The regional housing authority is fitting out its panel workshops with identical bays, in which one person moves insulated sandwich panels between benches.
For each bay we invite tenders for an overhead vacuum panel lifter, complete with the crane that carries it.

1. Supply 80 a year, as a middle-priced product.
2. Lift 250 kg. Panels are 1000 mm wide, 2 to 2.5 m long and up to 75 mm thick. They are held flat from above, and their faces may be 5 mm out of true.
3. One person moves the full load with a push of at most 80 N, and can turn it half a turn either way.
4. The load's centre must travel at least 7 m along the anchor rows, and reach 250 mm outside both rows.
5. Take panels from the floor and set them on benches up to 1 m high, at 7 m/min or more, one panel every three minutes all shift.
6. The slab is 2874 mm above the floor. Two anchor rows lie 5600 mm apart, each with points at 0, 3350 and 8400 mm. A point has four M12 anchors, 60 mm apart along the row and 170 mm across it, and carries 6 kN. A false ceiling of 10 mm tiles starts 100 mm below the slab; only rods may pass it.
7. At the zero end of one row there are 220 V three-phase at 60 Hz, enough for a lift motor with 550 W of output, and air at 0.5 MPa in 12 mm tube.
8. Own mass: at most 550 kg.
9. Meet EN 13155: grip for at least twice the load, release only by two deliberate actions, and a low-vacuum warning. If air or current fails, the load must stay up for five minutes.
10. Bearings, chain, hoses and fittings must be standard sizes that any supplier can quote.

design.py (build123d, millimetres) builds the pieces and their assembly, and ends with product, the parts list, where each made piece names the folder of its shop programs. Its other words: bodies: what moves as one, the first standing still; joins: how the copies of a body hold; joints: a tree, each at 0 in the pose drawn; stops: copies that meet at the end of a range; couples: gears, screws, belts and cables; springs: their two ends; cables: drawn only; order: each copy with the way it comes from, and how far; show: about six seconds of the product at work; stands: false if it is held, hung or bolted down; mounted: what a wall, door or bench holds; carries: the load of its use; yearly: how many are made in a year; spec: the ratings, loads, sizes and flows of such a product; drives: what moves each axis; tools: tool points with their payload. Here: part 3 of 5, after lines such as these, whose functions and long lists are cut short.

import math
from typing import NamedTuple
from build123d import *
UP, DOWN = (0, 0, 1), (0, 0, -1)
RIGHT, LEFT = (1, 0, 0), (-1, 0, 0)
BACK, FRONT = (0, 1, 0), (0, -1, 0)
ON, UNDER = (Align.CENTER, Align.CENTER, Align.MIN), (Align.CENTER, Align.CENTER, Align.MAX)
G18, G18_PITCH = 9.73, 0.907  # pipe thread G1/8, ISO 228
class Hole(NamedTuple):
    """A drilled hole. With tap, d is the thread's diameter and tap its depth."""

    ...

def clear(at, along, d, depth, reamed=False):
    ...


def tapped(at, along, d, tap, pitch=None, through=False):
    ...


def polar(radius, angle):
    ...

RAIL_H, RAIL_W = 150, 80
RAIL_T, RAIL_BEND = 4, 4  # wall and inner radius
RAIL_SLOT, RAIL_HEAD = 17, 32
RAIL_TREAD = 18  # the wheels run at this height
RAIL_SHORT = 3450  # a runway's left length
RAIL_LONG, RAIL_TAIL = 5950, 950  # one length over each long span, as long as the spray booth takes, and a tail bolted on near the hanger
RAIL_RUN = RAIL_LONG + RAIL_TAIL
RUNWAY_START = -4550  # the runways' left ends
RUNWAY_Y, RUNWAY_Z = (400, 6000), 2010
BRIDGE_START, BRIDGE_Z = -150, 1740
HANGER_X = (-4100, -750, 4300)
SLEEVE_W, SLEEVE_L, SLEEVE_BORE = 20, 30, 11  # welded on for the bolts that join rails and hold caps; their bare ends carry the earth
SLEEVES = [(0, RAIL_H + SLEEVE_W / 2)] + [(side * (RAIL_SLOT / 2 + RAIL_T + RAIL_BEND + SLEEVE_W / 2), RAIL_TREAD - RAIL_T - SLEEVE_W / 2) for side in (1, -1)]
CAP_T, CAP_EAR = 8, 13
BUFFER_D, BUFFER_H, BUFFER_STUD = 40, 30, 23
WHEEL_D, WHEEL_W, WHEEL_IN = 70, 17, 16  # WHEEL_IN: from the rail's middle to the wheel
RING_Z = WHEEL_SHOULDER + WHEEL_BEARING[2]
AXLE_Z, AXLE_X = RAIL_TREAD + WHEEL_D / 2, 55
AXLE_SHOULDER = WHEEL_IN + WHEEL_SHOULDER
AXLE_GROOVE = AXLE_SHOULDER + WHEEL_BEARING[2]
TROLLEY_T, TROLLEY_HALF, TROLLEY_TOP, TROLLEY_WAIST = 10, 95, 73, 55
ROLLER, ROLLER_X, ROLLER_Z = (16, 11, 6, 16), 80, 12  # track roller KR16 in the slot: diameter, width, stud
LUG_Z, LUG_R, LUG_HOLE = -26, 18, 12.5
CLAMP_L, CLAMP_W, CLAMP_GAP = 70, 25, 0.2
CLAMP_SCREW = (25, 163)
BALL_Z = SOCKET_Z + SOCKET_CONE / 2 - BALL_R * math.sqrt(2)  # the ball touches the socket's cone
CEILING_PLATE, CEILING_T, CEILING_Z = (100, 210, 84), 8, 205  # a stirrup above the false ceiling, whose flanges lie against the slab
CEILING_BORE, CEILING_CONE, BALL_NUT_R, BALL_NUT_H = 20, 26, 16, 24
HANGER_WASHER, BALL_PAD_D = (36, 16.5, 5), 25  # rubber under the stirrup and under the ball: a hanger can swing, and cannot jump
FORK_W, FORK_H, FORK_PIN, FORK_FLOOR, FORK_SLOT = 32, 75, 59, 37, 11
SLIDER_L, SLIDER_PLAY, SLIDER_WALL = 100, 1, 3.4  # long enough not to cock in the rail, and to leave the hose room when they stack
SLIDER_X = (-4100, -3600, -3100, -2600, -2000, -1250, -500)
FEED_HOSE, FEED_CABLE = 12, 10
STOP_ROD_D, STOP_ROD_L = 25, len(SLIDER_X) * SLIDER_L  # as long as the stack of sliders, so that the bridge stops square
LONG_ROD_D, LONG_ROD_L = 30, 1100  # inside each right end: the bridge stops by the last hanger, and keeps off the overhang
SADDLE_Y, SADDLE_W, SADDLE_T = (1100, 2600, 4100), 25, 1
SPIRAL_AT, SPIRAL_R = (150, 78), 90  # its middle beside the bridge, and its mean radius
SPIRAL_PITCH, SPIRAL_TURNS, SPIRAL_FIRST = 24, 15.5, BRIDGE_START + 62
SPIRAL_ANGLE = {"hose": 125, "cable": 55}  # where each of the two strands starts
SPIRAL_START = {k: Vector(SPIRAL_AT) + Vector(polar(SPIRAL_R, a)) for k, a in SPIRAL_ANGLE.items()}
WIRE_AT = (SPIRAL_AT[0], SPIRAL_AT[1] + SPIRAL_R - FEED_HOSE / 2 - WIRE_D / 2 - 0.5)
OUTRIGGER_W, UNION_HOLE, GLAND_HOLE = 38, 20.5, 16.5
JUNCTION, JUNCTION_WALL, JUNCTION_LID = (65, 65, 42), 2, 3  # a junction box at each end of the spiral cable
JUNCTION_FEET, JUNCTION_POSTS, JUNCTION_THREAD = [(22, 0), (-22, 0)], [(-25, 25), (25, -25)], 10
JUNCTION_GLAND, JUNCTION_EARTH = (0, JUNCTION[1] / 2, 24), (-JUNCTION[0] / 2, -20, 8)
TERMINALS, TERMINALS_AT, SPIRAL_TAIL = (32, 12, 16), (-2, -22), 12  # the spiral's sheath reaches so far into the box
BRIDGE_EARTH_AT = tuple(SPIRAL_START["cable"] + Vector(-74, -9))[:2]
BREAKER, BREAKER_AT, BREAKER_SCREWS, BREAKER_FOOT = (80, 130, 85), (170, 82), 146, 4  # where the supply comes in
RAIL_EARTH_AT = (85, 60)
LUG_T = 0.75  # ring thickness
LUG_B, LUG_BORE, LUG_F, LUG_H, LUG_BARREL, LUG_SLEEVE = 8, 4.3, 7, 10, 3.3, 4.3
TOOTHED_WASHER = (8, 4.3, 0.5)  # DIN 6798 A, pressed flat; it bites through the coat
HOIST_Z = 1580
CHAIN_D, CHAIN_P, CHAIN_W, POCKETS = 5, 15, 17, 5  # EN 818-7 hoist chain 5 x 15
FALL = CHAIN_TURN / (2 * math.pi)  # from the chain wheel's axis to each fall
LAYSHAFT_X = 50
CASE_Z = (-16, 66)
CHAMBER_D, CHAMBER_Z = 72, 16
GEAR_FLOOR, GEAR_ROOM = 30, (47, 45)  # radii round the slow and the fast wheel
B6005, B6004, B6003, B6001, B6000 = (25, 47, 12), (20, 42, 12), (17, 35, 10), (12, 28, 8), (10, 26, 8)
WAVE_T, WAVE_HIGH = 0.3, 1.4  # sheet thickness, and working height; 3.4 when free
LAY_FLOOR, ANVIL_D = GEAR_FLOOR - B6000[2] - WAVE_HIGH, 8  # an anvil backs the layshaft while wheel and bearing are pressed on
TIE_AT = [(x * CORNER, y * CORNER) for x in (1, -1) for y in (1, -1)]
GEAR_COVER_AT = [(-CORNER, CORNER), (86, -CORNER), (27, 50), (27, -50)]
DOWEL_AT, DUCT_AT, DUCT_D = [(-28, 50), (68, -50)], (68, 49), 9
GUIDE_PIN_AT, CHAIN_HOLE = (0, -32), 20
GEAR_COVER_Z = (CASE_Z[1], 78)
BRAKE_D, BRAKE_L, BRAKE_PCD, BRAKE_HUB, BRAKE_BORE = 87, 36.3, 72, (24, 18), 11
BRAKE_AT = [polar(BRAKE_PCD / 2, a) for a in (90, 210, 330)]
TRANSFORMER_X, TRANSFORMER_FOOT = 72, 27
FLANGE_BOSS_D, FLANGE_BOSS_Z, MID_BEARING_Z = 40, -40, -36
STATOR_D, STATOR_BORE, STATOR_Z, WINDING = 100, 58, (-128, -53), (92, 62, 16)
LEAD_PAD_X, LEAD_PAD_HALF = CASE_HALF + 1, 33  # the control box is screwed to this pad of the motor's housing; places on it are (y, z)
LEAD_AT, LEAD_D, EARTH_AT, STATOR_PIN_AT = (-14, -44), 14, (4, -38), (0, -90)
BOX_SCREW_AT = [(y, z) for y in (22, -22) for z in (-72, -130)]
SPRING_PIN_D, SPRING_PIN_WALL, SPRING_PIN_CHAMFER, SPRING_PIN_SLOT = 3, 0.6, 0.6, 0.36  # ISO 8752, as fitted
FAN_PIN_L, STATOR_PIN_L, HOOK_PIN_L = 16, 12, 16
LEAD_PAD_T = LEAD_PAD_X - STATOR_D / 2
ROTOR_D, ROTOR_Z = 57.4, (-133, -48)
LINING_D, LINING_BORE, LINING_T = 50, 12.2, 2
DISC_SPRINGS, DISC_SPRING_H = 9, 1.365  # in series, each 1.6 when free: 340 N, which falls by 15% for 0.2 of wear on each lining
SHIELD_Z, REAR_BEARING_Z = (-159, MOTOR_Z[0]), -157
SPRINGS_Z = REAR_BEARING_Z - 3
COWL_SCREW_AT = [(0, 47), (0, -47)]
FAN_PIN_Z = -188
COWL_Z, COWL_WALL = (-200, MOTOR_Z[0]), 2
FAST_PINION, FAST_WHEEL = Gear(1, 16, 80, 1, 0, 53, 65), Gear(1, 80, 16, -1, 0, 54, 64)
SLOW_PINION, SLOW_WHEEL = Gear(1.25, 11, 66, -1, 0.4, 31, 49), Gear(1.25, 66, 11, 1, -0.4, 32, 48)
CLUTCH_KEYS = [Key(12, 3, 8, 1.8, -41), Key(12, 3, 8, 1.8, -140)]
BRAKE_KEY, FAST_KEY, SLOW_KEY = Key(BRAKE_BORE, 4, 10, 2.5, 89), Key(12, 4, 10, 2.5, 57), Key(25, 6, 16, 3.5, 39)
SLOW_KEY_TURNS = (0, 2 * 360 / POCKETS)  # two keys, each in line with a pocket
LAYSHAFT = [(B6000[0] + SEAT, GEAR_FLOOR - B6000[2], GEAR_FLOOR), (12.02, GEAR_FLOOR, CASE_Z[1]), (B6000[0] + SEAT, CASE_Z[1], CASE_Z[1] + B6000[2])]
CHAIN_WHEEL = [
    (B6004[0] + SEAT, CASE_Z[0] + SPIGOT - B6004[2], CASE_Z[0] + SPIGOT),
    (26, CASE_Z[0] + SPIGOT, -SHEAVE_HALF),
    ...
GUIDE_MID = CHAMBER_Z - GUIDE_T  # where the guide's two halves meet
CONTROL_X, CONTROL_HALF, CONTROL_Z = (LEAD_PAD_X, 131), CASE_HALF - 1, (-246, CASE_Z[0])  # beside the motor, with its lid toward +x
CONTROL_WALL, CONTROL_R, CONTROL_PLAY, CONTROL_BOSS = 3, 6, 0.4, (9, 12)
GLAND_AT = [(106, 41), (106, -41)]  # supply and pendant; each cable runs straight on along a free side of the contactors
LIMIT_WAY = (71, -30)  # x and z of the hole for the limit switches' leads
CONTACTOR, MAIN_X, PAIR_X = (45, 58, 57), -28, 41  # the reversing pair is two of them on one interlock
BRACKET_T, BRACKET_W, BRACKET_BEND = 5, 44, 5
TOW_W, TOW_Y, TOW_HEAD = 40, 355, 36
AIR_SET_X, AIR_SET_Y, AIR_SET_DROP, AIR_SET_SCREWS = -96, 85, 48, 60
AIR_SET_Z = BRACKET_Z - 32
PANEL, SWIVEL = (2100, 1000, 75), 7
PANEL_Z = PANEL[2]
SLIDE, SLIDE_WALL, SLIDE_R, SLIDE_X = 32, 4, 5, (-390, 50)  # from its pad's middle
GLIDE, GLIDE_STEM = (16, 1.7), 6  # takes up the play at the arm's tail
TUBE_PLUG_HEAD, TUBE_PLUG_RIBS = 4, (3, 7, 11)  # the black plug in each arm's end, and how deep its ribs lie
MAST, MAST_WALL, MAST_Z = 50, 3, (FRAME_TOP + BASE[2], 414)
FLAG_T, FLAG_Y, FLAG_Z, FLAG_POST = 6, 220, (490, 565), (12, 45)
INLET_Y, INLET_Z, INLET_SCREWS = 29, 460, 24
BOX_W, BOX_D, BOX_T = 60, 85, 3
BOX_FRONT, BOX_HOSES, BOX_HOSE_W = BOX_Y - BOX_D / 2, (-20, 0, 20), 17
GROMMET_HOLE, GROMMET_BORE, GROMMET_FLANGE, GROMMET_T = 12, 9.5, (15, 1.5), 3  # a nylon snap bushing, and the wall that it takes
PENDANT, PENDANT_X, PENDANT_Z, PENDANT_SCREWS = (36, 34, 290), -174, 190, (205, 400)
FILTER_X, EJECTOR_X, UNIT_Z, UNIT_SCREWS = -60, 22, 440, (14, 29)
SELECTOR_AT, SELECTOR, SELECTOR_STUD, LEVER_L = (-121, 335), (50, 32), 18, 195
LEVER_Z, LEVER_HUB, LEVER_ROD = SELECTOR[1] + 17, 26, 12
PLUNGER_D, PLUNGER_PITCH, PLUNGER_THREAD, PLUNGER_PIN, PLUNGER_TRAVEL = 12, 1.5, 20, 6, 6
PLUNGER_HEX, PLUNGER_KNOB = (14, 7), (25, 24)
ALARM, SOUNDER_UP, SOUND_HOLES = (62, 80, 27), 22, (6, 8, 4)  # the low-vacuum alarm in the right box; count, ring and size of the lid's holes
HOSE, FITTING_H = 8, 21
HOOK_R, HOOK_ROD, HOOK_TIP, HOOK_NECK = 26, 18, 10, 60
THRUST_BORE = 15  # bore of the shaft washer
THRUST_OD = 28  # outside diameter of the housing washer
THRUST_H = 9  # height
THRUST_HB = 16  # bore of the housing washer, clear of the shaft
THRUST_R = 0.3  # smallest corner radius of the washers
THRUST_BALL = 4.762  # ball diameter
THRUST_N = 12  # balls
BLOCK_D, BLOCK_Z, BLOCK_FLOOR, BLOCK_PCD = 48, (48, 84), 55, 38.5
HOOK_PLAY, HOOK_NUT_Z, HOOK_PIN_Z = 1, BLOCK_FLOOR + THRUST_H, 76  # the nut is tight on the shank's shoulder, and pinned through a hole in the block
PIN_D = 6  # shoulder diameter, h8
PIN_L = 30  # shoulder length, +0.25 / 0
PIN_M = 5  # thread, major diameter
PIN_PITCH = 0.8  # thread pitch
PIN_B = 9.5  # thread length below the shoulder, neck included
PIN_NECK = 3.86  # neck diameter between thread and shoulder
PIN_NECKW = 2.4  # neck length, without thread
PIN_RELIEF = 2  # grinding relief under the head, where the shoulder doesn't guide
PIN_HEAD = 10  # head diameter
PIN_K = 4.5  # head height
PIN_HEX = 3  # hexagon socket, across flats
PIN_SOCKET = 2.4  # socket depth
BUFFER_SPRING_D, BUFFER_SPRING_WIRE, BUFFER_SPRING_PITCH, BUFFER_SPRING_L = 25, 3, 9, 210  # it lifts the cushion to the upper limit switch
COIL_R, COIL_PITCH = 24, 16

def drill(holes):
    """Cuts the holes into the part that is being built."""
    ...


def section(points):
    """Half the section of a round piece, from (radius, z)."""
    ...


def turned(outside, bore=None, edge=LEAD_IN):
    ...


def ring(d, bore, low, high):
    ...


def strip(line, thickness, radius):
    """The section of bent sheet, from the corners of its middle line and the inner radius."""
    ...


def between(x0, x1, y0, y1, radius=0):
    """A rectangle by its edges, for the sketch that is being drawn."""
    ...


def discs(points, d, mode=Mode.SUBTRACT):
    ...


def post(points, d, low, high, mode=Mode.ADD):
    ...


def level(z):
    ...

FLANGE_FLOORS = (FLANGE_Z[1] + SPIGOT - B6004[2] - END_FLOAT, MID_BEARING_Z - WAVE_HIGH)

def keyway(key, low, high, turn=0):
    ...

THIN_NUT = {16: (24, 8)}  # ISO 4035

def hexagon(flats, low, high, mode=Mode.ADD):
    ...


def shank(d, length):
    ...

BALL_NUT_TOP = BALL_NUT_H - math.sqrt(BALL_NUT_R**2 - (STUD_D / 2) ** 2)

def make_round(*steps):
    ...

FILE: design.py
def make_pin_screw():
    down = (Align.CENTER, Align.CENTER, Align.MAX)
    with BuildPart() as screw:
        with Locations((0, 0, PIN_L + PIN_K)):
            Cylinder(PIN_HEAD / 2, PIN_K, align=down)
        chamfer(screw.edges().group_by(Axis.Z)[-1], 0.04 * PIN_HEAD)
        with BuildSketch(Plane.XY.offset(PIN_L + PIN_K)):
            RegularPolygon(PIN_HEX / 2, 6, major_radius=False)
        extrude(amount=-PIN_SOCKET, mode=Mode.SUBTRACT)
        with Locations((0, 0, PIN_L)):
            Cylinder(0.47 * PIN_D, PIN_RELIEF, align=down)
        with Locations((0, 0, PIN_L - PIN_RELIEF)):
            Cylinder(PIN_D / 2, PIN_L - PIN_RELIEF, align=down)  # the ground shoulder
        chamfer(screw.edges().group_by(Axis.Z)[0], 0.03 * PIN_D)
        Cylinder(PIN_NECK / 2, PIN_NECKW, align=down)
        with Locations((0, 0, -PIN_NECKW)):
            Cylinder(PIN_M / 2, PIN_B - PIN_NECKW, align=down)  # the thread, at its major diameter
        chamfer(screw.edges().group_by(Axis.Z)[0], 0.6 * PIN_PITCH)
    return screw.part


def make_earth_lug():
    with BuildPart() as lug:
        with BuildSketch():
            Circle(LUG_B / 2)
            add(between(0, LUG_F + 1, -0.4 * LUG_BARREL, 0.4 * LUG_BARREL))
            Circle(LUG_BORE / 2, mode=Mode.SUBTRACT)
        extrude(amount=LUG_T)
        with BuildSketch(Plane.YZ.offset(LUG_F)):
            with Locations((0, LUG_BARREL / 2)):
                Circle(LUG_SLEEVE / 2 - 0.1)
                Circle(LUG_BARREL / 2 - LUG_T, mode=Mode.SUBTRACT)
        extrude(amount=LUG_H)
    return lug.part


def make_breaker():
    """In its own housing, with a fixing ear and a gland above and below; it lies against the cap on z = 0."""
    with BuildPart() as unit:
        extrude(between(-BREAKER[0] / 2, BREAKER[0] / 2, -BREAKER[1] / 2, BREAKER[1] / 2, 6), BREAKER[2])
        extrude(between(-10, 10, -BREAKER_SCREWS / 2 - 7, BREAKER_SCREWS / 2 + 7, 4), BREAKER_FOOT)
        post([(0, y * BREAKER_SCREWS / 2) for y in (1, -1)], 4.5, 0, BREAKER_FOOT, Mode.SUBTRACT)
        for y in (1, -1):
            at = Plane((-BREAKER[0] / 4, y * BREAKER[1] / 2, BREAKER[2] / 2), z_dir=(0, y, 0))
            revolve(at * section([(5.1, 0), (10.5, 0), (10.5, 17), (7.6, GLAND_H), (5.1, GLAND_H)]), Axis(at.origin, at.z_dir))
        post([(14, 0), (-14, 0)], 18, BREAKER[2], BREAKER[2] + 5)  # on and off
    return unit.part


def make_junction_box():
    """It lies against its plate on z = 0, round the gland that comes through its floor."""
    with BuildPart() as box:
        for inset, mode in ((0, Mode.ADD), (JUNCTION_WALL, Mode.SUBTRACT)):
            with BuildSketch(level(inset)):
                RectangleRounded(JUNCTION[0] - 2 * inset, JUNCTION[1] - 2 * inset, 7 - inset)
            extrude(amount=JUNCTION[2] - inset, mode=mode)
        post(JUNCTION_POSTS, 12, 0, JUNCTION[2])
        with Locations((*TERMINALS_AT, JUNCTION_WALL)):
            Box(*TERMINALS, align=ON)
        drill([clear((0, 0, 0), UP, GLAND_HOLE, JUNCTION_WALL)] + [clear((*p, 0), UP, 4.5, JUNCTION_WALL) for p in JUNCTION_FEET])
        drill([clear(JUNCTION_GLAND, FRONT, GLAND_HOLE, JUNCTION_WALL), clear(JUNCTION_EARTH, RIGHT, 4, JUNCTION_WALL)])  # the second is a membrane, as pierced
        drill([tapped((*p, JUNCTION[2]), DOWN, 4, JUNCTION_THREAD) for p in JUNCTION_POSTS])
    return box.part


def make_junction_lid():
    with BuildPart() as lid:
        with BuildSketch():
            RectangleRounded(*JUNCTION[:2], 7)
            discs(JUNCTION_POSTS, 4.5)
        extrude(amount=JUNCTION_LID)
    return lid.part


def make_contactor(count):
    """It stands on the board on z = 0; its solder pins are left off"""
    width, length, height = CONTACTOR
    with BuildPart() as unit:
        Box(count * width, length, 0.75 * height, align=ON)
        with GridLocations(width, 0, count, 1):
            Box(width - 1, length / 2, height, align=ON)
    return unit.part


def make_plug(plug):
    """Header and plug as one, with pin 1 on the origin; the wires go in from above, and the solder pins are left off"""
    pitch, (narrow, shoulder), (wide, top) = plug.kind
    start, end = -pitch / 2 - 0.3, (plug.poles - 0.5) * pitch + 0.3
    with BuildPart() as unit:
        extrude(between(start, end, -narrow / 2, narrow / 2), shoulder)
        extrude(level(shoulder) * between(start, end, -wide / 2, wide / 2), top - shoulder)
        post([(k * pitch, 0) for k in range(plug.poles)], pitch / 2, top - 5, top, Mode.SUBTRACT)
    return unit.part


def make_spring_pin(length):
    with BuildPart() as pin:
        with Locations((0, 0, -length / 2)):
            Cylinder(SPRING_PIN_D / 2, length)
            chamfer(pin.edges().filter_by(GeomType.CIRCLE), SPRING_PIN_CHAMFER, 0.5 * SPRING_PIN_WALL)
            Cylinder(SPRING_PIN_D / 2 - SPRING_PIN_WALL, length, mode=Mode.SUBTRACT)
        with Locations((0, -SPRING_PIN_D / 2, -length / 2)):
            Box(SPRING_PIN_SLOT, SPRING_PIN_D, length, mode=Mode.SUBTRACT)
    return pin.part


def make_wave_washer(outside, inside):
    wave = (WAVE_HIGH - WAVE_T) / 2
    rims = [Edge.make_spline([(*polar(d / 2, a), wave + wave * math.cos(math.radians(3 * a))) for a in range(0, 360, 10)], periodic=True) for d in (inside, outside)]
    with BuildPart() as washer:
        extrude(Face.make_surface_from_curves(*rims), amount=WAVE_T, dir=UP)
    return washer.part


def make_saddle_clip():
    """Grips both edges of the rail's head, and arches over hose and cable."""
    mid, edge, arch = SADDLE_T / 2, RAIL_HEAD / 2, (FEED_HOSE + FEED_CABLE) / 2 + 1
    half = [(edge - 3, RAIL_H - RAIL_T - mid), (edge + 1 + mid, RAIL_H - RAIL_T - mid), (edge + 1 + mid, RAIL_H + mid), (arch + mid, RAIL_H + mid), (arch + mid, RAIL_H + FEED_HOSE + mid)]
    with BuildPart() as clip:
        extrude(Plane.YZ * strip(half + [(-y, z) for y, z in half[::-1]], SADDLE_T, 1), SADDLE_W / 2, both=True)
    return clip.part


def make_tube_plug():
    bore = SLIDE - 2 * SLIDE_WALL
    with BuildPart() as plug:
        extrude(between(-SLIDE / 2, SLIDE / 2, -SLIDE / 2, SLIDE / 2, SLIDE_R), TUBE_PLUG_HEAD)
        fillet(plug.edges().group_by(Axis.Z)[-1], 2)
        with BuildSketch(*[level(-depth) for depth in TUBE_PLUG_RIBS]):  # as the tube presses them
            RectangleRounded(bore + 0.06, bore + 0.06, SLIDE_R - SLIDE_WALL + 0.03)
        extrude(amount=1)
        Box(bore - 4, bore - 4, TUBE_PLUG_RIBS[-1] + 1, align=UNDER)
        Box(bore - 8, bore - 8, TUBE_PLUG_RIBS[-1] + 1, align=UNDER, mode=Mode.SUBTRACT)
    return plug.part


def snap_stem(d, bore, wall, barb):
    """A slit stem that goes down through a wall, and catches behind it."""
    r, tip = d / 2, -wall - 2.5
    revolve(section([(bore / 2, 0), (r, 0), (r, -wall), (r + barb, -wall), (r - 0.3, tip), (bore / 2, tip)]), Axis.Z)
    for turn in (0, 90):
        Box(2 * d, 1, -tip, rotation=(0, 0, turn), align=UNDER, mode=Mode.SUBTRACT)


def make_grommet():
    with BuildPart() as grommet:
        revolve(ring(GROMMET_FLANGE[0], GROMMET_BORE, 0, GROMMET_FLANGE[1]), Axis.Z)
        snap_stem(GROMMET_HOLE, GROMMET_BORE, GROMMET_T, 0.5)
    return grommet.part


def make_tail_glide():
    with BuildPart() as glide:
        revolve(turned([(GLIDE[0], 0, GLIDE[1])], edge=0.4), Axis.Z)
        snap_stem(GLIDE_STEM - 0.1, GLIDE_STEM - 2.1, SLIDE_WALL, 0.4)
    return glide.part


def thrust_helper(bore, outside):
    with BuildPart() as washer:
        Cylinder(outside / 2, (THRUST_H - 0.55 * THRUST_BALL) / 2, align=(Align.CENTER, Align.CENTER, Align.MIN))
        Cylinder(bore / 2, THRUST_H, mode=Mode.SUBTRACT)
        fillet(washer.edges().filter_by(GeomType.CIRCLE).group_by(Axis.Z)[0], THRUST_R)
        with Locations((0, 0, THRUST_H / 2 + 0.02 * THRUST_BALL - 0.02)):
            Torus((THRUST_BORE + THRUST_OD) / 4, 0.52 * THRUST_BALL, mode=Mode.SUBTRACT)  # the groove that the balls run in
    return washer.part


def make_thrust_housing_washer():
    return thrust_helper(THRUST_HB, THRUST_OD)


def make_thrust_balls():
    with BuildPart() as balls:
        Cylinder((THRUST_BORE + THRUST_OD) / 4 + 0.58 * THRUST_BALL, 0.35 * THRUST_BALL)  # the cage
        Cylinder((THRUST_BORE + THRUST_OD) / 4 - 0.58 * THRUST_BALL, THRUST_H, mode=Mode.SUBTRACT)
        with PolarLocations((THRUST_BORE + THRUST_OD) / 4, THRUST_N):
            Sphere(THRUST_BALL / 2)
    return Pos(0, 0, THRUST_H / 2) * balls.part


def make_thrust_shaft_washer():
    return Location((0, 0, THRUST_H), (180, 0, 0)) * thrust_helper(THRUST_BORE, THRUST_OD - 0.2)


def make_key(key):
    with BuildPart() as part:
        with BuildSketch(Plane.YZ.offset(key.shaft / 2 - key.sunk)):
            SlotOverall(key.length, key.width, rotation=90)
        extrude(amount=key.width)
    return part.part


def make_roller_stud():
    return make_round((ROLLER[2], -ROLLER[3], 0), (11, 0, ROLLER[1] + 1))


def make_roller():
    with BuildPart() as roller:
        revolve(ring(ROLLER[0], 11.2, 0.6, ROLLER[1] + 0.6), Axis.Z)
    return roller.part


def make_eye_bolt():
    with BuildPart() as bolt:
        shank(8, 20)
        post([(0, 0)], 18, 0, 5)
        with Locations((0, 0, 17)):
            Torus(11, 3.5, rotation=(90, 0, 0))
    return bolt.part


UNION = (20, 18, 22)  # bulkhead union: thread, length before and behind the plate's face


def make_union():
    with BuildPart() as union:
        post([(0, 0)], UNION[0], -UNION[2], UNION[1])
        hexagon(24, 0, 6)
        post([(0, 0)], 9, -UNION[2], UNION[1], Mode.SUBTRACT)
        post([(0, 0)], FEED_HOSE + 0.2, 2, UNION[1], Mode.SUBTRACT)
        post([(0, 0)], FEED_HOSE + 0.2, -UNION[2], -6, Mode.SUBTRACT)
    return union.part


GLAND_H, GLAND_THREAD = 25, 15


def make_gland():
    with BuildPart() as gland:
        shank(16, GLAND_THREAD)
        hexagon(19, 0, 4)
        revolve(section([(0, 4), (7.6, 4), (7.6, 6), (10.5, 6), (10.5, 19), (7.6, GLAND_H), (0, GLAND_H)]), Axis.Z)
        post([(0, 0)], FEED_CABLE + 0.2, -GLAND_THREAD, GLAND_H, Mode.SUBTRACT)
    return gland.part


def hose(points, d):
    with BuildPart() as tube:
        path, count = Edge.make_spline([Vector(p) for p in points]), len(points) // 6
        with BuildSketch(Plane(path @ 0, z_dir=path % 0)):
            Circle(d / 2)
        sweep(path=Wire([path.trim(k / count, (k + 1) / count) for k in range(count)]), clean=False)
    return tube.part


def make_spiral(strand, d):
    """Hose or cable wound round the guide wire, with a straight tail at each end."""
    start = SPIRAL_ANGLE[strand]
    first = SPIRAL_FIRST + SPIRAL_PITCH * (0.5 + (start - SPIRAL_ANGLE["hose"]) / 360) * (strand == "cable")

    def at(angle, y):
        x, z = polar(SPIRAL_R, start + angle)
        return SPIRAL_AT[0] + x, y, BRIDGE_Z + SPIRAL_AT[1] + z

    turn, last = 360 * SPIRAL_TURNS, first + SPIRAL_PITCH * SPIRAL_TURNS
    ends = (BRIDGE_START + 3, TOW_Y - 4) if strand == "hose" else (BRIDGE_START - CAP_T - SPIRAL_TAIL, TOW_Y + BRACKET_T + SPIRAL_TAIL)
    tails = [[at(0, y + way * s) for s in (0, 8, 16, 24, 30)] for y, way in zip(ends, (1, -1))]
    coils = [at(a, first + SPIRAL_PITCH * a / 360) for a in range(30, round(turn) - 29, 30)]
    return hose(tails[0] + [at(0, first - 22), at(8, first - 6)] + coils + [at(turn - 8, last + 6), at(turn, last + 22)] + tails[1][::-1], d)


AIR_SET = (44, 84, 36)
AIR_PORT = Vector(AIR_SET_X - AIR_SET[0] / 2, AIR_SET_Y, AIR_SET_Z)
COIL_TAIL = [(-119, 12, 1595), (-126, -2, 1555), (-136, -8, 1445), (-136, -8, 1345), (-130, -10, 1290)]
COIL_SPINE = [(-128, -12, 1255), (-85, -22, 1165), (-42, -44, 1045), (12, -58, 915), (52, -28, 825), (52, 40, 775), (10, 84, 750), (-32, 112, 700)]
INLET_X = -MAST / 2 - FLAG_T - 12
LIFTER = Pos(0, 0, PANEL_Z) * Rot(0, 0, SWIVEL)


def place(frame, point):
    return (frame * Pos(point)).position


def make_coiled_hose():
    spine = Edge.make_spline([Vector(p) for p in COIL_SPINE])
    count, side, coils = round(8 * spine.length / COIL_PITCH), Vector(LEFT), []
    for k in range(count + 1):
        along = spine % (k / count)
        side = (side - along * side.dot(along)).normalized()
        a, b = polar(COIL_R, 45 * k)
        coils.append(spine @ (k / count) + side * a + along.cross(side) * b)
    outlet = [AIR_PORT + Vector(0, y - AIR_SET[1] / 2, 0) for y in (7, 0, -6, -12)]
    inlet = [place(LIFTER, p) for p in [(-62, 95, 578), (-58, 55, 578), (-46, 33, 550)] + [(INLET_X, INLET_Y, INLET_Z + z) for z in (60, 45, 36, 30, 22)]]
    return hose(outlet + COIL_TAIL + coils + inlet, HOSE)


def make_air_set():
    """Filter-regulator and mist filter on one body; it lies against its bracket on x = 0."""
    with BuildPart() as unit:
        with Locations((-AIR_SET[0] / 2, 0, 0)):
            Box(*AIR_SET)
        for y in (AIR_SET[1] / 4, -AIR_SET[1] / 4):
            at = Pos(-AIR_SET[0] / 2, y)
            revolve(at * section([(0, 0), (18, 0), (18, -112), (12, -128), (5, -128), (5, -142), (0, -142)]), Axis(at.position, UP))
        post([(-AIR_SET[0] / 2, -AIR_SET[1] / 4)], 28, 0, 52)  # the regulator's knob
        drill([clear((0, y * AIR_SET_SCREWS / 2, 0), LEFT, 5.5, AIR_SET[0]) for y in (1, -1)])
        drill([clear((-AIR_SET[0] / 2, y * AIR_SET[1] / 2, 0), (0, -y, 0), d + 0.2, 8) for y, d in ((1, FEED_HOSE), (-1, HOSE))])
    return unit.part


def make_stator():
    with BuildPart() as stator:
        revolve(ring(STATOR_D, STATOR_BORE, *STATOR_Z), Axis.Z)
        for low in (STATOR_Z[0] - WINDING[2], STATOR_Z[1]):
            revolve(ring(*WINDING[:2], low, low + WINDING[2]), Axis.Z)
        fillet([e for e in stator.edges().filter_by(GeomType.CIRCLE) if not STATOR_Z[0] - 1 < e.center().Z < STATOR_Z[1] + 1], 6)
        drill([Hole((STATOR_D / 2, *STATOR_PIN_AT), LEFT, SPRING_PIN_D, STATOR_PIN_L - LEAD_PAD_T + 0.5)])  # drilled into the yoke through the housing's hole
    return stator.part


def make_rotor():
    with BuildPart() as rotor:
        revolve(turned([(ROTOR_D - 3, ROTOR_Z[0], STATOR_Z[0]), (ROTOR_D, *STATOR_Z), (ROTOR_D - 3, STATOR_Z[1], ROTOR_Z[1])], [(12.04, *ROTOR_Z)]), Axis.Z)
    return rotor.part


def make_disc_spring():
    with BuildPart() as spring:
        revolve(section([(12.5, 0), (12.5, 0.7), (6.1, DISC_SPRING_H), (6.1, DISC_SPRING_H - 0.7)]), Axis.Z)
    return spring.part


BRAKE_DISC, BRAKE_ARMATURE, BRAKE_GAP = 6, 5, 0.2


def make_brake_body():
    with BuildPart() as body:
        revolve(ring(BRAKE_D, BRAKE_HUB[0] + 1, BRAKE_DISC + BRAKE_ARMATURE + BRAKE_GAP, BRAKE_L), Axis.Z)
        post(BRAKE_AT, 8, 0, BRAKE_L)
        post(BRAKE_AT, 4.3, 0, BRAKE_L, Mode.SUBTRACT)
    return body.part


def make_brake_armature():
    with BuildPart() as armature:
        revolve(ring(BRAKE_D - 1, BRAKE_HUB[0] + 1, BRAKE_DISC, BRAKE_DISC + BRAKE_ARMATURE), Axis.Z)
        post(BRAKE_AT, 8.4, 0, BRAKE_L, Mode.SUBTRACT)
    return armature.part


def make_brake_disc():
    with BuildPart() as disc:
        revolve(turned([(BRAKE_PCD - 10, 0, BRAKE_DISC), (BRAKE_HUB[0], BRAKE_DISC, BRAKE_HUB[1])], [(BRAKE_BORE + 0.02, 0, BRAKE_HUB[1])], edge=0.2), Axis.Z)
        keyway(BRAKE_KEY, 0, BRAKE_HUB[1])
    return disc.part


TRANSFORMER = (38, 44, 40)


def make_transformer():
    with BuildPart() as unit:
        Box(*TRANSFORMER, align=ON)
        fillet(unit.edges().filter_by(Axis.Z), 3)
        extrude(between(-7, 7, -TRANSFORMER_FOOT - 5, TRANSFORMER_FOOT + 5, 3), 2)
        post([(0, y * TRANSFORMER_FOOT) for y in (1, -1)], 4.3, 0, 2, Mode.SUBTRACT)
    return unit.part


def make_limit_switch():
    with BuildPart() as switch:
        shank(8, 11)
        hexagon(12, 0, 13)
        post([(0, 0)], 5, 13, 18)  # plunger, without its travel
    return switch.part


def make_chain_end():
    """The last three links; the first lies in the xz plane round the anchor's pin."""
    r = (CHAIN_W - CHAIN_D) / 2
    with BuildPart() as link:
        with BuildSketch(Plane.XZ, mode=Mode.PRIVATE) as oval:
            SlotOverall(CHAIN_P + CHAIN_D, 2 * r, rotation=90)
        path = oval.sketch.wire()
        with BuildSketch(Plane(path @ 0, z_dir=path % 0)):
            Circle(CHAIN_D / 2)
        sweep(path=path)
    return Part([Location((0, 0, CHAIN_P / 2 + k * (CHAIN_P - 0.05)), (0, 0, 90 * k)) * link.part.solid() for k in range(3)])

def make_buffer_spring(length):
    """A coil with closed and ground ends."""
    wire, radius = BUFFER_SPRING_WIRE, (BUFFER_SPRING_D - BUFFER_SPRING_WIRE) / 2
    with BuildPart() as spring:
        coil = Edge.make_helix(BUFFER_SPRING_PITCH, length - wire, radius, center=(0, 0, wire / 2))
        count = round(length / BUFFER_SPRING_PITCH)
        with BuildSketch(Plane(coil @ 0, z_dir=coil % 0)):
            Circle(wire / 2 - 0.1)
        sweep(path=Wire([coil.trim(k / count, (k + 1) / count) for k in range(count)]), is_frenet=True, clean=False)
        for low in (0, length - wire):
            revolve(ring(BUFFER_SPRING_D, BUFFER_SPRING_D - 2 * wire, low, low + wire), Axis.Z, clean=False)
    return spring.part


def make_hook():
    with BuildPart() as hook:
        with BuildLine(Plane.XZ):
            bow = CenterArc((0, 0), HOOK_R, HOOK_TIP, -(HOOK_TIP + 180 + HOOK_NECK))
            neck = JernArc(bow @ 1, bow % 1, HOOK_R, HOOK_NECK)
        with BuildSketch(Plane.XZ * Plane(origin=polar(HOOK_R, HOOK_TIP), z_dir=polar(1, HOOK_TIP - 90)).location):
            Circle(HOOK_ROD / 2)
        sweep()
        x, z = polar(HOOK_R, HOOK_TIP)
        with Locations((x, 0, z)):
            Sphere(HOOK_ROD / 2 - 0.05)
        top = 2 * HOOK_R * math.sin(math.radians(HOOK_NECK))
        collar = BLOCK_Z[0] - HOOK_PLAY
        revolve(turned([(HOOK_ROD + 2, top - 1, collar), (THRUST_BORE, collar, HOOK_NUT_Z), (12, HOOK_NUT_Z, BLOCK_Z[1] - 4)]), Axis.Z)
        drill([clear((6, 0, HOOK_PIN_Z), LEFT, SPRING_PIN_D, 12)])  # drilled through a slot of the tightened nut
    return hook.part


def make_hook_latch():
    with BuildPart() as latch:
        extrude(Plane.XZ * strip([(9, 43.5), (9, 34), (18.4, 10)], 0.8, 3), 4, both=True)
    return latch.part


KNOB = (50, 34, 18, 20)  # DIN 6336: across the lobes, height, hub, stud


def make_star_knob():
    with BuildPart() as knob:
        with BuildSketch(level(KNOB[1] / 2)) as star:
            Circle(KNOB[0] / 2)
            with PolarLocations(0.56 * KNOB[0], 7):
                Circle(0.15 * KNOB[0], mode=Mode.SUBTRACT)
            fillet(star.vertices(), 3)
        extrude(amount=KNOB[1] / 2)
        with Locations((0, 0, KNOB[1] - 0.9 * KNOB[0])):
            Sphere(0.9 * KNOB[0], mode=Mode.INTERSECT)
        post([(0, 0)], KNOB[2], 0, KNOB[1] / 2)
        post([(0, 0)], 11, 0, KNOB[2], Mode.SUBTRACT)
    return knob.part


def make_fitting(height=FITTING_H, body=13.8):
    """Screws into G1/8 and takes an 8 mm tube."""
    with BuildPart() as fitting:
        shank(G18, 6)
        hexagon(14, 0, 5)
        revolve(turned([(body, 5, height - 2.5), (12, height - 2.5, height)]), Axis.Z)
        post([(0, 0)], 6, -6, height, Mode.SUBTRACT)
        post([(0, 0)], HOSE + 0.2, height - 18, height, Mode.SUBTRACT)
    return fitting.part


def valve_block(size, screws, ports):
    """A valve that lies against its plate on z = 0, with push-in ports as (place, way in)."""
    Box(*size, align=ON)
    drill([clear((*p, 0), UP, d + 0.5, size[2]) for *p, d in screws] + [clear(at, way, HOSE + 0.2, 9) for at, way in ports])


INLET, FILTER, EJECTOR, RELEASE = (24, 60, 24), (32, 96, 30), (26, 52, 30), (62, 56, 27)
SIDE_PORTS = (6, 38)  # above a unit's foot


def make_inlet_valve():
    with BuildPart() as valve:
        valve_block(INLET, [(0, y * INLET_SCREWS / 2, 4) for y in (1, -1)], [((0, y * INLET[1] / 2, INLET[2] / 2), (0, -y, 0)) for y in (1, -1)])
        with Locations((0, 0, INLET[2])):
            Box(22, 7, 9, align=ON)  # shut-off tap
    return valve.part


def make_vacuum_filter():
    with BuildPart() as unit:
        foot = -FILTER[1] / 2
        valve_block(FILTER, [(0, foot + y, 4) for y in UNIT_SCREWS], [((-FILTER[0] / 2, foot + y, FILTER[2] / 2), RIGHT) for y in SIDE_PORTS])
        fillet(unit.edges().group_by(Axis.Y)[-1], 4)
    return unit.part


def make_ejector():
    with BuildPart() as unit:
        foot = -EJECTOR[1] / 2
        ports = [((x * EJECTOR[0] / 2, foot + y, EJECTOR[2] / 2), (-x, 0, 0)) for x, y in zip((-1, 1), SIDE_PORTS)]
        valve_block(EJECTOR, [(0, foot + y, 4) for y in UNIT_SCREWS], ports)
        with Locations((0, -foot, EJECTOR[2] / 2)):
            Cylinder(12, 44, rotation=(-90, 0, 0), align=ON)  # silencer
    return unit.part


RELEASE_UP = 12  # its middle above its screws


def make_release_valve():
    with BuildPart() as valve:
        valve_block(RELEASE, [(x, -RELEASE_UP, 5) for x in (12, -12)], [((x, -RELEASE[1] / 2, BOX_HOSE_W - BOX_T), BACK) for x in BOX_HOSES])
    return valve.part


def make_vacuum_alarm():
    with BuildPart() as unit:
        valve_block(ALARM, [(x, 0, 5) for x in (12, -12)], [((x, -ALARM[1] / 2, BOX_HOSE_W - BOX_T), BACK) for x in BOX_HOSES[1:]])
        post([(0, SOUNDER_UP)], 24, ALARM[2], ALARM[2] + 12)
    return unit.part


def make_selector_body():
    with BuildPart() as valve:
        ports = [((x * SELECTOR[0] / 2, y * SELECTOR[0] / 2, SELECTOR[1] / 2), (-x, -y, 0)) for x, y in ((0, 1), (1, 0), (0, -1))]
        valve_block((SELECTOR[0], *SELECTOR), [(s * SELECTOR_STUD, s * SELECTOR_STUD, 5) for s in (1, -1)], ports)
        post([(s * SELECTOR_STUD, s * SELECTOR_STUD) for s in (1, -1)], 9, 0, 3, Mode.SUBTRACT)  # room for the studs' weld collars
        post([(0, 0)], 12.1, 14, SELECTOR[1], Mode.SUBTRACT)
    return valve.part


def make_selector_lever():
    with BuildPart() as lever:
        revolve(turned([(12, 14, SELECTOR[1]), (LEVER_HUB, SELECTOR[1], LEVER_Z + 9)], edge=1), Axis.Z)
        at = Plane((0, 0, LEVER_Z), z_dir=FRONT)
        revolve(at * turned([(LEVER_ROD, 0, LEVER_L / 2), (18, LEVER_L / 2, LEVER_L)], edge=1.5), Axis(at.origin, FRONT))
        drill([Hole((0, LEVER_HUB / 2, LEVER_Z), FRONT, PLUNGER_PIN + 0.1, PLUNGER_TRAVEL)])  # drilled for the plunger
    return lever.part


def make_plunger_body():
    with BuildPart() as body:
        shank(PLUNGER_D, PLUNGER_THREAD)
        hexagon(PLUNGER_HEX[0], 0, PLUNGER_HEX[1])
        post([(0, 0)], PLUNGER_PIN + 0.06, -PLUNGER_THREAD, PLUNGER_HEX[1], Mode.SUBTRACT)
    return body.part


def make_plunger_pin():
    """With its knob; the spring inside, 6 to 18 N, is left off"""
    low, r, height = PLUNGER_HEX[1] + 0.3, PLUNGER_KNOB[0] / 2, PLUNGER_KNOB[1]
    with BuildPart() as plunger:
        revolve(turned([(PLUNGER_PIN, -PLUNGER_THREAD - PLUNGER_TRAVEL, low + 1)]), Axis.Z)
        with BuildSketch(Plane.XZ):
            with BuildLine():
                neck = Spline((0.62 * r, low), (0.94 * r, low + 0.55 * height), tangents=((-0.1, 1), (1, 0.9)))
                rim = ThreePointArc(neck @ 1, (r, low + 0.65 * height), (0.93 * r, low + 0.76 * height))
                crown = Spline(rim @ 1, (0, low + height), tangents=((-0.6, 0.5), (-1, 0)))
                Polyline(crown @ 1, (0, low), neck @ 0)
            make_face()
        revolve(axis=Axis.Z)
    return plunger.part


def make_gauge():
    with BuildPart() as gauge:
        shank(14, 18)
        revolve(turned([(39, 0, 22)], edge=1), Axis.Z)
        post([(0, 0)], 35, 17, 21, Mode.SUBTRACT)
        post([(0, 0)], 33, 21, 22, Mode.SUBTRACT)
        post([(0, 0)], HOSE + 0.2, -18, -4, Mode.SUBTRACT)
    return gauge.part


def make_gauge_dial():
    with BuildPart() as dial:
        revolve(section([(0, 17), (17.5, 17), (17.5, 20), (16.5, 20), (16.5, 18), (0, 18)]), Axis.Z)
        with BuildSketch(level(18)):
            with PolarLocations(14, 11, -45, 270, endpoint=True):
                Rectangle(4, 0.7)
        extrude(amount=-0.4, mode=Mode.SUBTRACT)
        with BuildSketch(level(18)):
            Polygon((-1, -3), (1, -3), (0.3, 11), (-0.3, 11), align=None)
        extrude(amount=1)
    return dial.part


PENDANT_BUTTONS = {"stop": 245, "up": 150, "down": 95}


def make_pendant():
    """It lies against the box on z = 0; y is its height."""
    with BuildPart() as case:
        extrude(between(-PENDANT[0] / 2, PENDANT[0] / 2, 0, PENDANT[2], 6), PENDANT[1])
        post([(0, z - PENDANT_Z) for z in PENDANT_SCREWS], 4.5, 0, PENDANT[1], Mode.SUBTRACT)
        post([(0, y) for y in PENDANT_BUTTONS.values()], 22.3, PENDANT[1] - 10, PENDANT[1], Mode.SUBTRACT)
        at = Plane((0, PENDANT[2], PENDANT[1] / 2), z_dir=BACK)
        revolve(at * section([(5.1, 0), (11, 0), (11, 12), (7, 32), (5.1, 32)]), Axis(at.origin, BACK))  # cable sleeve
    return case.part


def make_panel():
    with BuildPart() as panel:
        Box(*PANEL, align=UNDER)
    return panel.part


# ================================================================ where each copy stands, what it moves with, how it is joined and when it goes on

PLACES, BODIES, WHEELS, JOINS, JOINTS, COUPLES, STOPS = {}, {"runways": []}, {}, [], [], [], []
FLIP = Rot(180, 0, 0)


def way_in(frame, way):
    return [round(v, 5) for v in place(frame, way) - frame.position]


def facing(frame, at, way, x=None):
    """A place in the frame whose z points that way."""
    return frame * Plane(at, x_dir=x, z_dir=way).location


def copy(piece, body, at):
    PLACES.setdefault(piece, []).append(at)
    BODIES.setdefault(body, []).append(name := f"{piece}-{len(PLACES[piece])}")
    return name


def join(how, first, *others):
    JOINS.extend([first, other, how] for other in others)


def joint(name, kind, on, frame, at, axis, **more):
    JOINTS.append({"name": name, "type": kind, "on": on, "moves": more.pop("moves", name), "at": list(place(frame, at)), "axis": way_in(frame, axis), **more})


class Group:
    """Pieces that are put together aside; a way is given in the copy's own frame."""

    def __init__(self, name, body):
        self.name, self.body, self.steps = name, body, []

    def put(self, names, frame=Location(), way=UP, travel=40, **more):
        self.steps.append({"put": names, **({} if "path" in more else {"from": way_in(frame, way), "travel": travel}), **more})

    def fit(self, piece, at, way=UP, travel=40, body=None, **more):
        self.put([name := copy(piece, body or self.body, at)], at, way, travel, **more)
        return name

    def unit(self, parts, at, way=UP, travel=40):
        self.put(names := [copy(piece, body or self.body, at) for piece, body in parts], at, way, travel)
        return names

    def bearing(self, size, at, inner, outer, way=UP, travel=40):
        return self.unit([(f"Bearing {size} inner ring", inner), (f"Bearing {size} outer ring", outer)], at, way, travel)

    def take(self, groups, frame=Location(), way=UP, travel=40, **more):
        self.steps += [{"group": g.name, "steps": g.steps} for g in groups]
        self.put([f"@{g.name}" for g in groups], frame, way, travel, **more)


def rail(name, body, at, length):
    """Two halves, seam-welded along the head, with three sleeves at each end. Gives the group, the end faces and the halves."""
    group, piece = Group(name, body), {RAIL_SHORT: "Rail half", RAIL_LONG: "Long rail half", RAIL_TAIL: "Tail rail half"}[length]
    pair = [group.fit(piece, at * side, BACK, 60) for side in (Location(), Pos(length, 0, 0) * Rot(0, 0, 180))]
    join("weld", *pair)
    ends = [end * Plane.YZ.location for end in (at * Rot(0, 0, 180), at * Pos(length, 0, 0))]
    for end, (right, left) in zip(ends, (pair[::-1], pair)):
        for spot, seats in zip(SLEEVES, ([right, left], [right], [left])):
            join("weld", group.fit("Joint sleeve", end * Pos(*spot), BACK if spot[0] == 0 else FRONT), *seats)
    return group, ends, pair


def rail_run(group, at):
    """A long rail with its tail bolted on. Gives the free end faces and the long rail's halves."""
    long, long_ends, halves = rail(f"long rail of {group.name}", group.body, at, RAIL_LONG)
    tail, tail_ends, _ = rail(f"tail of {group.name}", group.body, at * Pos(RAIL_LONG, 0, 0), RAIL_TAIL)
    group.take([long])
    group.take([tail], at, RIGHT)
    bolt_sleeves(group, long_ends[1], "Joint bolt", SLEEVE_L)
    return (long_ends[0], tail_ends[1]), halves


def bolt_sleeves(group, end, bolt, grip):
    for spot, turn in zip(SLEEVES, (0, 15, 45)):
        group.fit(bolt, end * Pos(*spot, -SLEEVE_L) * FLIP, travel=85)
        group.fit("Rail nut", end * Pos(*spot, grip) * Rot(0, 0, turn), travel=20)


def close_rail(group, end, piece="End cap", flipped=False, rod=0):
    """Bolts a cap to a rail's end, with its buffer on it or on a rod. Gives the buffer and the cap's place."""
    cap_group, at = Group(f"cap {len(PLACES.get('Buffer', [])) + 1}", group.body), end * Pos(0, 0, CAP_T) * Rot(0, 180, 0) if flipped else end
    cap_group.fit(piece, at)
    if rod:
        cap_group.fit("Stop rod" if rod == STOP_ROD_L else "Long stop rod", end * Pos(0, AXLE_Z) * FLIP)
    buffer = cap_group.fit("Buffer", end * Pos(0, AXLE_Z, -rod) * FLIP)
    cap_group.fit("Rod screw" if rod else "Buffer nut", end * Pos(0, AXLE_Z, CAP_T))
    group.take([cap_group], end, travel=rod + 40)
    bolt_sleeves(group, end, "Cap bolt", CAP_T)
    return buffer, at


def pass_through(group, thickness, *places):
    """A bulkhead union, and a cable gland if it has a place, in a plate whose outer face is z = 0."""
    for at, piece, nut, travel in zip(places, ("Bulkhead union", "Cable gland"), ("Union nut", "Gland nut"), (25, 15)):
        group.fit(piece, at)
        group.fit(nut, at * Pos(0, 0, -thickness) * FLIP, travel=travel)


def junction(group, at, thickness):
    """A junction box on a plate's face: the spiral cable comes in through plate and floor, the plain cable through the wall on +y."""
    box, wall = Group(f"junction box of {group.body}", group.body), facing(at, JUNCTION_GLAND, BACK, RIGHT)
    inside = wall * Pos(0, 0, -JUNCTION_WALL) * FLIP
    box.fit("Junction box", at)
    box.fit("Cable gland", wall)
    box.fit("Gland nut", inside, path=[way_in(inside, (0, 0, GLAND_THREAD)), way_in(at, (0, 0, JUNCTION[2]))])
    group.take([box], at)
    for spot in JUNCTION_FEET:
        group.fit("Junction screw", at * Pos(*spot, JUNCTION_WALL), travel=55)
    group.fit("Cable gland", at * Pos(0, 0, -thickness) * FLIP)
    group.fit("Gland nut", at * Pos(0, 0, JUNCTION_WALL), travel=50)


def earth(group, at, travel=20):
    """An earth wire's ring terminal on a screw of its own; the wire leaves toward +x."""
    for piece, z in (("Toothed washer", 0), ("Earth lug", TOOTHED_WASHER[2]), ("Earth screw", TOOTHED_WASHER[2] + LUG_T)):
        group.fit(piece, at * Pos(0, 0, z), travel=travel)


def clamp(group, at, stud):
    """Two halves are screwed shut on the rail's web, under its head, with the ball of a stud between them."""
    group.fit(stud, at * Pos(0, 0, BALL_Z))
    sides = (at, at * Rot(0, 0, 180))
    for side in sides:
        group.fit("Clamp half", side, BACK)
    for side in sides:
        group.fit("Clamp screw", facing(side, (CLAMP_SCREW[0], CLAMP_W, CLAMP_SCREW[1]), BACK), travel=45)


def trolley(name, body, at):
    """A plate with two axles and four wheels, which roll on the rail's treads, and two rollers in its slot. Gives the group and the plate."""
    group, flat = Group(name, body), at * Plane.XZ.location
    side_plate = group.fit("Trolley plate", flat * Pos(0, 0, -TROLLEY_T / 2))
    for x in (-AXLE_X, AXLE_X):
        join("press", side_plate, axle := group.fit("Axle", flat * Pos(x, AXLE_Z), travel=45))
        for side in (Location(), FLIP):
            hub, wheel = flat * Pos(x, AXLE_Z) * side, Group(f"wheel {len(PLACES.get('Wheel', [])) + 1}", None)
            tyre = wheel.fit("Wheel", hub * Pos(0, 0, WHEEL_IN), body=wheel.name)
            inner, outer = wheel.bearing(6201, hub * Pos(0, 0, AXLE_SHOULDER), body, wheel.name)
            join("press", tyre, outer)
            join("snap", wheel.fit("Bearing circlip", hub * Pos(0, 0, WHEEL_IN + RING_Z), travel=10, body=wheel.name), tyre)
            join("press", axle, inner)
            group.take([wheel], hub)
            join("snap", group.fit("Axle circlip", hub * Pos(0, 0, AXLE_GROOVE), travel=10), axle)
            joint(wheel.name, "hinge", body, at, (x, 0, AXLE_Z), BACK)
            WHEELS.setdefault(body, []).append(wheel.name)
    for x in (-ROLLER_X, ROLLER_X):
        under, roller = at * Pos(x, 0, ROLLER_Z) * FLIP, f"roller {len(PLACES.get('Roller', [])) + 1}"
        group.unit([("Roller stud", body), ("Roller", roller)], under)
        joint(roller, "hinge", body, under, (0, 0, ROLLER[1] / 2), UP)
    return group, side_plate


def pin_lug(group, at, bolt, grip):
    group.fit(bolt, facing(at, (0, -grip / 2, LUG_Z), FRONT), travel=55)
    group.fit("Pin nut", facing(at, (0, grip / 2, LUG_Z), BACK), travel=25)


# ---------------------------------------------------------------- runways and bridge

crane = Group("crane", "runways")
RUNWAYS = [Pos(0, y, RUNWAY_Z) for y in RUNWAY_Y]
runway_ends = []
for n, line in enumerate(RUNWAYS, 1):
    for x in HANGER_X:
        crane.fit("Ceiling plate", line * Pos(x, 0, CEILING_Z))
    runway = Group(f"runway {n}", "runways")
    (_, right_end), _ = rail_run(runway, line * Pos(RUNWAY_START + RAIL_SHORT, 0, 0))
    short, short_ends, _ = rail(f"short rail {n}", "runways", line * Pos(RUNWAY_START, 0, 0), RAIL_SHORT)
    runway.take([short], way=LEFT)
    bolt_sleeves(runway, short_ends[1], "Joint bolt", SLEEVE_L)
    for x in HANGER_X:
        runway.fit("Ball pad", line * Pos(x, 0, RAIL_H))
        clamp(runway, line * Pos(x, 0, 0), "Hanger stud")
        runway.fit("Stud nut", line * Pos(x, 0, CEILING_Z - HANGER_WASHER[2] - THIN_NUT[16][1]), travel=65)
        runway.fit("Hanger washer", line * Pos(x, 0, CEILING_Z - HANGER_WASHER[2]), travel=60)
    crane.take([runway], way=DOWN, travel=80)
    for x in HANGER_X:  # both nuts go in between the stirrup's legs, and down the stud
        ball = line * Pos(x, 0, CEILING_Z + CEILING_T - CEILING_CONE / 2 + BALL_NUT_R * math.sqrt(2))
        crane.fit("Ball nut", ball, path=[[0, 0, 45], [CEILING_PLATE[0], 0, 0]])
        crane.fit("Stud nut", ball * Pos(0, 0, BALL_NUT_TOP), path=[[0, 0, 22], [CEILING_PLATE[0], 0, 0]])
    runway_ends.append((short_ends[0], right_end))

BRIDGE = Pos(0, 0, BRIDGE_Z) * Rot(0, 0, 90)
bridge = Group("bridge", "bridge")
bridge_ends, girder = rail_run(bridge, BRIDGE * Pos(BRIDGE_START, 0, 0))
for y in SADDLE_Y:
    join("clamp", bridge.fit("Saddle clip", BRIDGE * Pos(y, 0, 0)), *girder)
for line, y in zip(RUNWAYS, RUNWAY_Y):
    clamp(bridge, BRIDGE * Pos(y, 0, 0), "Bridge stud")
    foot = line * Pos(0, 0, LUG_Z - FORK_PIN)
    bridge.fit("Stud nut", foot * Pos(0, 0, -THIN_NUT[16][1]))
    bridge.fit("Bridge fork", foot)
end_trolleys = []
for n, line in enumerate(RUNWAYS, 1):
    group, side_plate = trolley(f"end trolley {n}", "bridge", line)
    crane.take([group], way=LEFT, travel=TROLLEY_HALF - RUNWAY_START + 10)
    end_trolleys.append(side_plate)
crane.take([bridge], way=DOWN, travel=60)
for line in RUNWAYS:
    pin_lug(crane, line, "Fork bolt", FORK_W)
    for name in ("Fork bolt", "Pin nut"):
        BODIES["bridge"].append(BODIES["runways"].pop(BODIES["runways"].index(f"{name}-{len(PLACES[name])}")))

PARK = RUNWAY_START + BUFFER_H  # the sliders stack up against the left buffer
BRIDGE_RANGE = [PARK + STOP_ROD_L + TROLLEY_HALF, RUNWAY_START + RAIL_SHORT + RAIL_RUN - LONG_ROD_L - BUFFER_H - TROLLEY_HALF]
for n, x in reversed(list(enumerate(SLIDER_X, 1))):
    at = RUNWAYS[1] * Pos(x, 0, 0) * Plane.YZ.location
    crane.fit("Cable slider", at, DOWN, x - RUNWAY_START + SLIDER_L, body=f"slider {n}")
    share = (PARK + (n - 0.5) * SLIDER_L - x) / BRIDGE_RANGE[0]
    joint(f"slider {n}", "slide", "runways", RUNWAYS[1], (x, 0, RAIL_TREAD), RIGHT, range=[share * s for s in BRIDGE_RANGE])
    COUPLES.append({"follows": f"slider {n}", "drive": "bridge travel", "ratio": share, "cable": True})
buffers = [close_rail(crane, end, rod=rod)[0] for end, rod in ((runway_ends[0][0], STOP_ROD_L), (runway_ends[0][1], LONG_ROD_L), (runway_ends[1][1], LONG_ROD_L))]
FEED = close_rail(crane, runway_ends[1][0], "Feed cap", flipped=True)[1]
pass_through(crane, CAP_T, FEED * Pos(SPIRAL_START["hose"]) * FLIP)
SUPPLY, RAIL_EARTH = FEED * Pos(*BREAKER_AT, CAP_T), FEED * Pos(*RAIL_EARTH_AT, CAP_T)
crane.fit("Circuit breaker", SUPPLY)
for y in (1, -1):
    crane.fit("Breaker screw", SUPPLY * Pos(0, y * BREAKER_SCREWS / 2, BREAKER_FOOT), travel=95)
earth(crane, RAIL_EARTH)
joint("bridge travel", "slide", "runways", RUNWAYS[0], (0, 0, AXLE_Z), RIGHT, moves="bridge", range=BRIDGE_RANGE)
STOPS += [{"joint": "bridge travel", "at": s, "between": [end_trolleys[0], buffer]} for s, buffer in zip(BRIDGE_RANGE, buffers)]

crane.body = "bridge"
carriage, hoist_trolley = trolley("hoist trolley", "hoist", BRIDGE)
crane.take([carriage], way=FRONT, travel=TROLLEY_HALF - BRIDGE_START + 10)
TROLLEY_RANGE = [BRIDGE_START + BUFFER_H + TROLLEY_HALF, BRIDGE_START + RAIL_RUN - BUFFER_H - TROLLEY_HALF]
joint("trolley travel", "slide", "bridge", BRIDGE, (0, 0, AXLE_Z), RIGHT, moves="hoist", range=TROLLEY_RANGE)
for end, s, flipped in zip(bridge_ends, TROLLEY_RANGE, (False, True)):
    buffer, at = close_rail(crane, end, "Outrigger cap", flipped)
    STOPS.append({"joint": "trolley travel", "at": s, "between": [hoist_trolley, buffer]})
    outer = FLIP if flipped else Pos(0, 0, CAP_T)
    crane.fit("Wire eye", at * Pos(*WIRE_AT) * outer * Pos(0, 0, -CAP_T) * FLIP)
    crane.fit("Buffer nut", at * Pos(*WIRE_AT) * outer)
    pass_through(crane, CAP_T, *(at * Pos(SPIRAL_START[k]) * outer for k in (("hose", "cable") if flipped else ("hose",))))
BRIDGE_JUNCTION, BRIDGE_EARTH = (bridge_ends[0] * Pos(spot) * Pos(0, 0, CAP_T) for spot in (SPIRAL_START["cable"], BRIDGE_EARTH_AT))
earth(crane, BRIDGE_EARTH)
junction(crane, BRIDGE_JUNCTION, CAP_T)

# ---------------------------------------------------------------- hoist

HOIST = Pos(-FALL, 0, HOIST_Z) * Rot(90, 0, 0)
LAY = HOIST * Pos(LAYSHAFT_X, 0, 0)


def meshed(gear, mate):
    """The turn that puts a gear on the main axis into its mate on the layshaft."""
    z = (gear.low + gear.high) / 2
    return Rot(0, 0, ((180 - mate.teeth * (mate.twist(z) - 180)) / gear.teeth - gear.twist(z)) % (360 / gear.teeth))


def mount(group, size, at, shaft, body, way=UP, travel=40):
    """Presses a bearing on its shaft by the inner ring, while the shaft is backed; the outer ring slides into its seat later."""
    join("press", shaft, group.bearing(size, at, body, "hoist", way, travel)[0])


FAST, SLOW = HOIST * meshed(FAST_PINION, FAST_WHEEL), HOIST * meshed(SLOW_WHEEL, SLOW_PINION)
hoist = Group("hoist", "hoist")
case = hoist.fit("Hoist housing", HOIST)
slow_inner, outer = hoist.bearing(6005, HOIST * Pos(0, 0, GEAR_FLOOR - B6005[2]), "chain wheel", "hoist", travel=60)
join("press", case, outer)
join("press", case, hoist.fit("Guide pin", HOIST * Pos(*GUIDE_PIN_AT, CHAMBER_Z + 8 - 32), DOWN))
hoist.fit("Chain guide", HOIST * Pos(0, 0, GUIDE_MID), DOWN)
spindle = Group("chain wheel", "chain wheel")
mount(spindle, 6004, HOIST * Pos(0, 0, CHAIN_WHEEL[0][1]), sheave := spindle.fit("Chain wheel", SLOW), "chain wheel", DOWN)
hoist.take([spindle], HOIST, DOWN, 80)  # a tube from the gear side backs the 6005's inner ring
join("press", sheave, slow_inner)
hoist.fit("Chain guide", HOIST * Pos(0, 0, GUIDE_MID) * Rot(0, 180, 0))
for turn in SLOW_KEY_TURNS:
    hoist.fit("Slow key", SLOW * Location((0, 0, SLOW_KEY.z), (0, 0, turn)), RIGHT, 10, body="chain wheel")
hoist.fit("Layshaft wave washer", LAY * Pos(0, 0, LAY_FLOOR), travel=60)
spindle = Group("layshaft", "layshaft")
mount(spindle, 6000, LAY * Pos(0, 0, LAYSHAFT[0][1]), layshaft := spindle.fit("Layshaft", LAY), "layshaft", DOWN)
stage = Group("slow stage", None)  # helical teeth are meshed first, and go in together
slow_wheel = stage.fit("Slow wheel", SLOW, body="chain wheel")
stage.take([spindle], LAY, RIGHT)
hoist.take([stage], HOIST, travel=50)
join("snap", hoist.fit("Wheel circlip", SLOW * Pos(0, 0, SLOW_WHEEL.high), travel=25, body="chain wheel"), sheave)
hoist.fit("Fast key", LAY * Pos(0, 0, FAST_KEY.z), RIGHT, 10, body="layshaft")
stage = Group("fast stage", None)
mount(stage, 6001, HOIST * Pos(0, 0, CASE_Z[1]), shaft := stage.fit("Motor shaft", FAST, body="rotor"), "rotor")
fast_wheel = stage.fit("Fast wheel", LAY, RIGHT, body="layshaft")
hoist.take([stage], HOIST, travel=270)
join("press", layshaft, fast_wheel)
mount(hoist, 6000, LAY * Pos(0, 0, CASE_Z[1]), layshaft, "layshaft")
for spot in DOWEL_AT:
    join("press", case, hoist.fit("Dowel", HOIST * Pos(*spot, CASE_Z[1] - 10)))
hoist.fit("Gear cover", HOIST)
for spot in GEAR_COVER_AT:
    hoist.fit("Gear cover screw", HOIST * Pos(*spot, GEAR_COVER_Z[1]))

mount(hoist, 6001, HOIST * Pos(0, 0, MID_BEARING_Z), shaft, "rotor", DOWN, 175)
flange = Group("motor flange", "hoist")
flange.fit("Motor flange", HOIST)
flange.fit("Shaft wave washer", HOIST * Pos(0, 0, FLANGE_FLOORS[1]))
hoist.take([flange], HOIST, DOWN, 190)
# The slip clutch: the rotor can turn on the shaft, between two linings that the disc springs press against keyed plates.
# Springs and nut stand outside the end shield: with the cowl off, a hook spanner sets the slip against a test load, and takes up wear.
hoist.body = "rotor"
hoist.fit("Clutch key", FAST * Pos(0, 0, CLUTCH_KEYS[0].z), path=[way_in(FAST, (2, 0, 0)), way_in(FAST, (0, 0, -10)), way_in(FAST, (20, 0, 0))])
hoist.fit("Clutch plate", FAST * Pos(0, 0, ROTOR_Z[1] + LINING_T), DOWN, 165)
hoist.fit("Clutch lining", FAST * Pos(0, 0, ROTOR_Z[1]), DOWN, 165)
rotor = hoist.fit("Rotor", FAST, DOWN, 165)
hoist.fit("Clutch lining", FAST * Pos(0, 0, ROTOR_Z[0] - LINING_T), DOWN, 70)
hoist.fit("Clutch key", FAST * Pos(0, 0, CLUTCH_KEYS[1].z), RIGHT, 30)
hoist.fit("Clutch plate", FAST * Pos(0, 0, ROTOR_Z[0] - LINING_T) * FLIP, travel=70)
spindle = Group("clutch sleeve", "rotor")
mount(spindle, 6003, HOIST * Pos(0, 0, REAR_BEARING_Z), spindle.fit("Clutch sleeve", FAST), "rotor")
hoist.take([spindle], HOIST, DOWN, 60)
for k in range(DISC_SPRINGS):
    hoist.fit("Disc spring", FAST * Pos(0, 0, SPRINGS_Z - (k + k % 2) * DISC_SPRING_H) * Rot(180 * (1 - k % 2), 0, 0), DOWN if k % 2 else UP)
hoist.fit("Clutch nut", FAST * Pos(0, 0, SPRINGS_Z - DISC_SPRINGS * DISC_SPRING_H) * FLIP)
hoist.body = "hoist"
barrel = Group("motor housing", "hoist")
join("press", barrel.fit("Motor housing", HOIST), stator := barrel.fit("Stator", HOIST, DOWN, 120),
    barrel.fit("Stator pin", facing(HOIST, (LEAD_PAD_X, *STATOR_PIN_AT), RIGHT), travel=20))
hoist.take([barrel], HOIST, DOWN, 170)
hoist.fit("End shield", HOIST, DOWN, 55)
for spot in TIE_AT:
    hoist.fit("Tie screw", HOIST * Pos(*spot, SHIELD_Z[0]) * FLIP, travel=170)
hoist.fit("Fan", FAST, DOWN, body="rotor")
join("press", shaft, hoist.fit("Fan pin", facing(FAST, (FAN_PIN_L / 2, 0, FAN_PIN_Z), RIGHT), body="rotor"))
hoist.fit("Fan cowl", HOIST, DOWN)
for spot in COWL_SCREW_AT:
    hoist.fit("Cover screw", HOIST * Pos(*spot, COWL_Z[0]) * FLIP, travel=55)

# The open box goes on over the motor's leads; all other leads are drawn in afterwards, and then get their screw plugs.
controls = Group("control box", "hoist")
join("snap", controls.fit("Control box", HOIST), controls.fit("Grommet", facing(HOIST, (LIMIT_WAY[0], -CONTROL_HALF, LIMIT_WAY[1]), FRONT), travel=10))
for spot in GLAND_AT:
    controls.fit("Cable gland", HOIST * Pos(*spot, CONTROL_Z[0]) * FLIP)
    controls.fit("Gland nut", HOIST * Pos(*spot, CONTROL_Z[0] + CONTROL_WALL), path=[way_in(HOIST, (0, 0, GLAND_THREAD)), way_in(HOIST, (40, 0, 0))])
hoist.take([controls], HOIST, RIGHT, 50)
for spot in BOX_SCREW_AT:
    hoist.fit("Control box screw", facing(HOIST, (CONTROL_X[0] + CONTROL_WALL, *spot), RIGHT), travel=85)
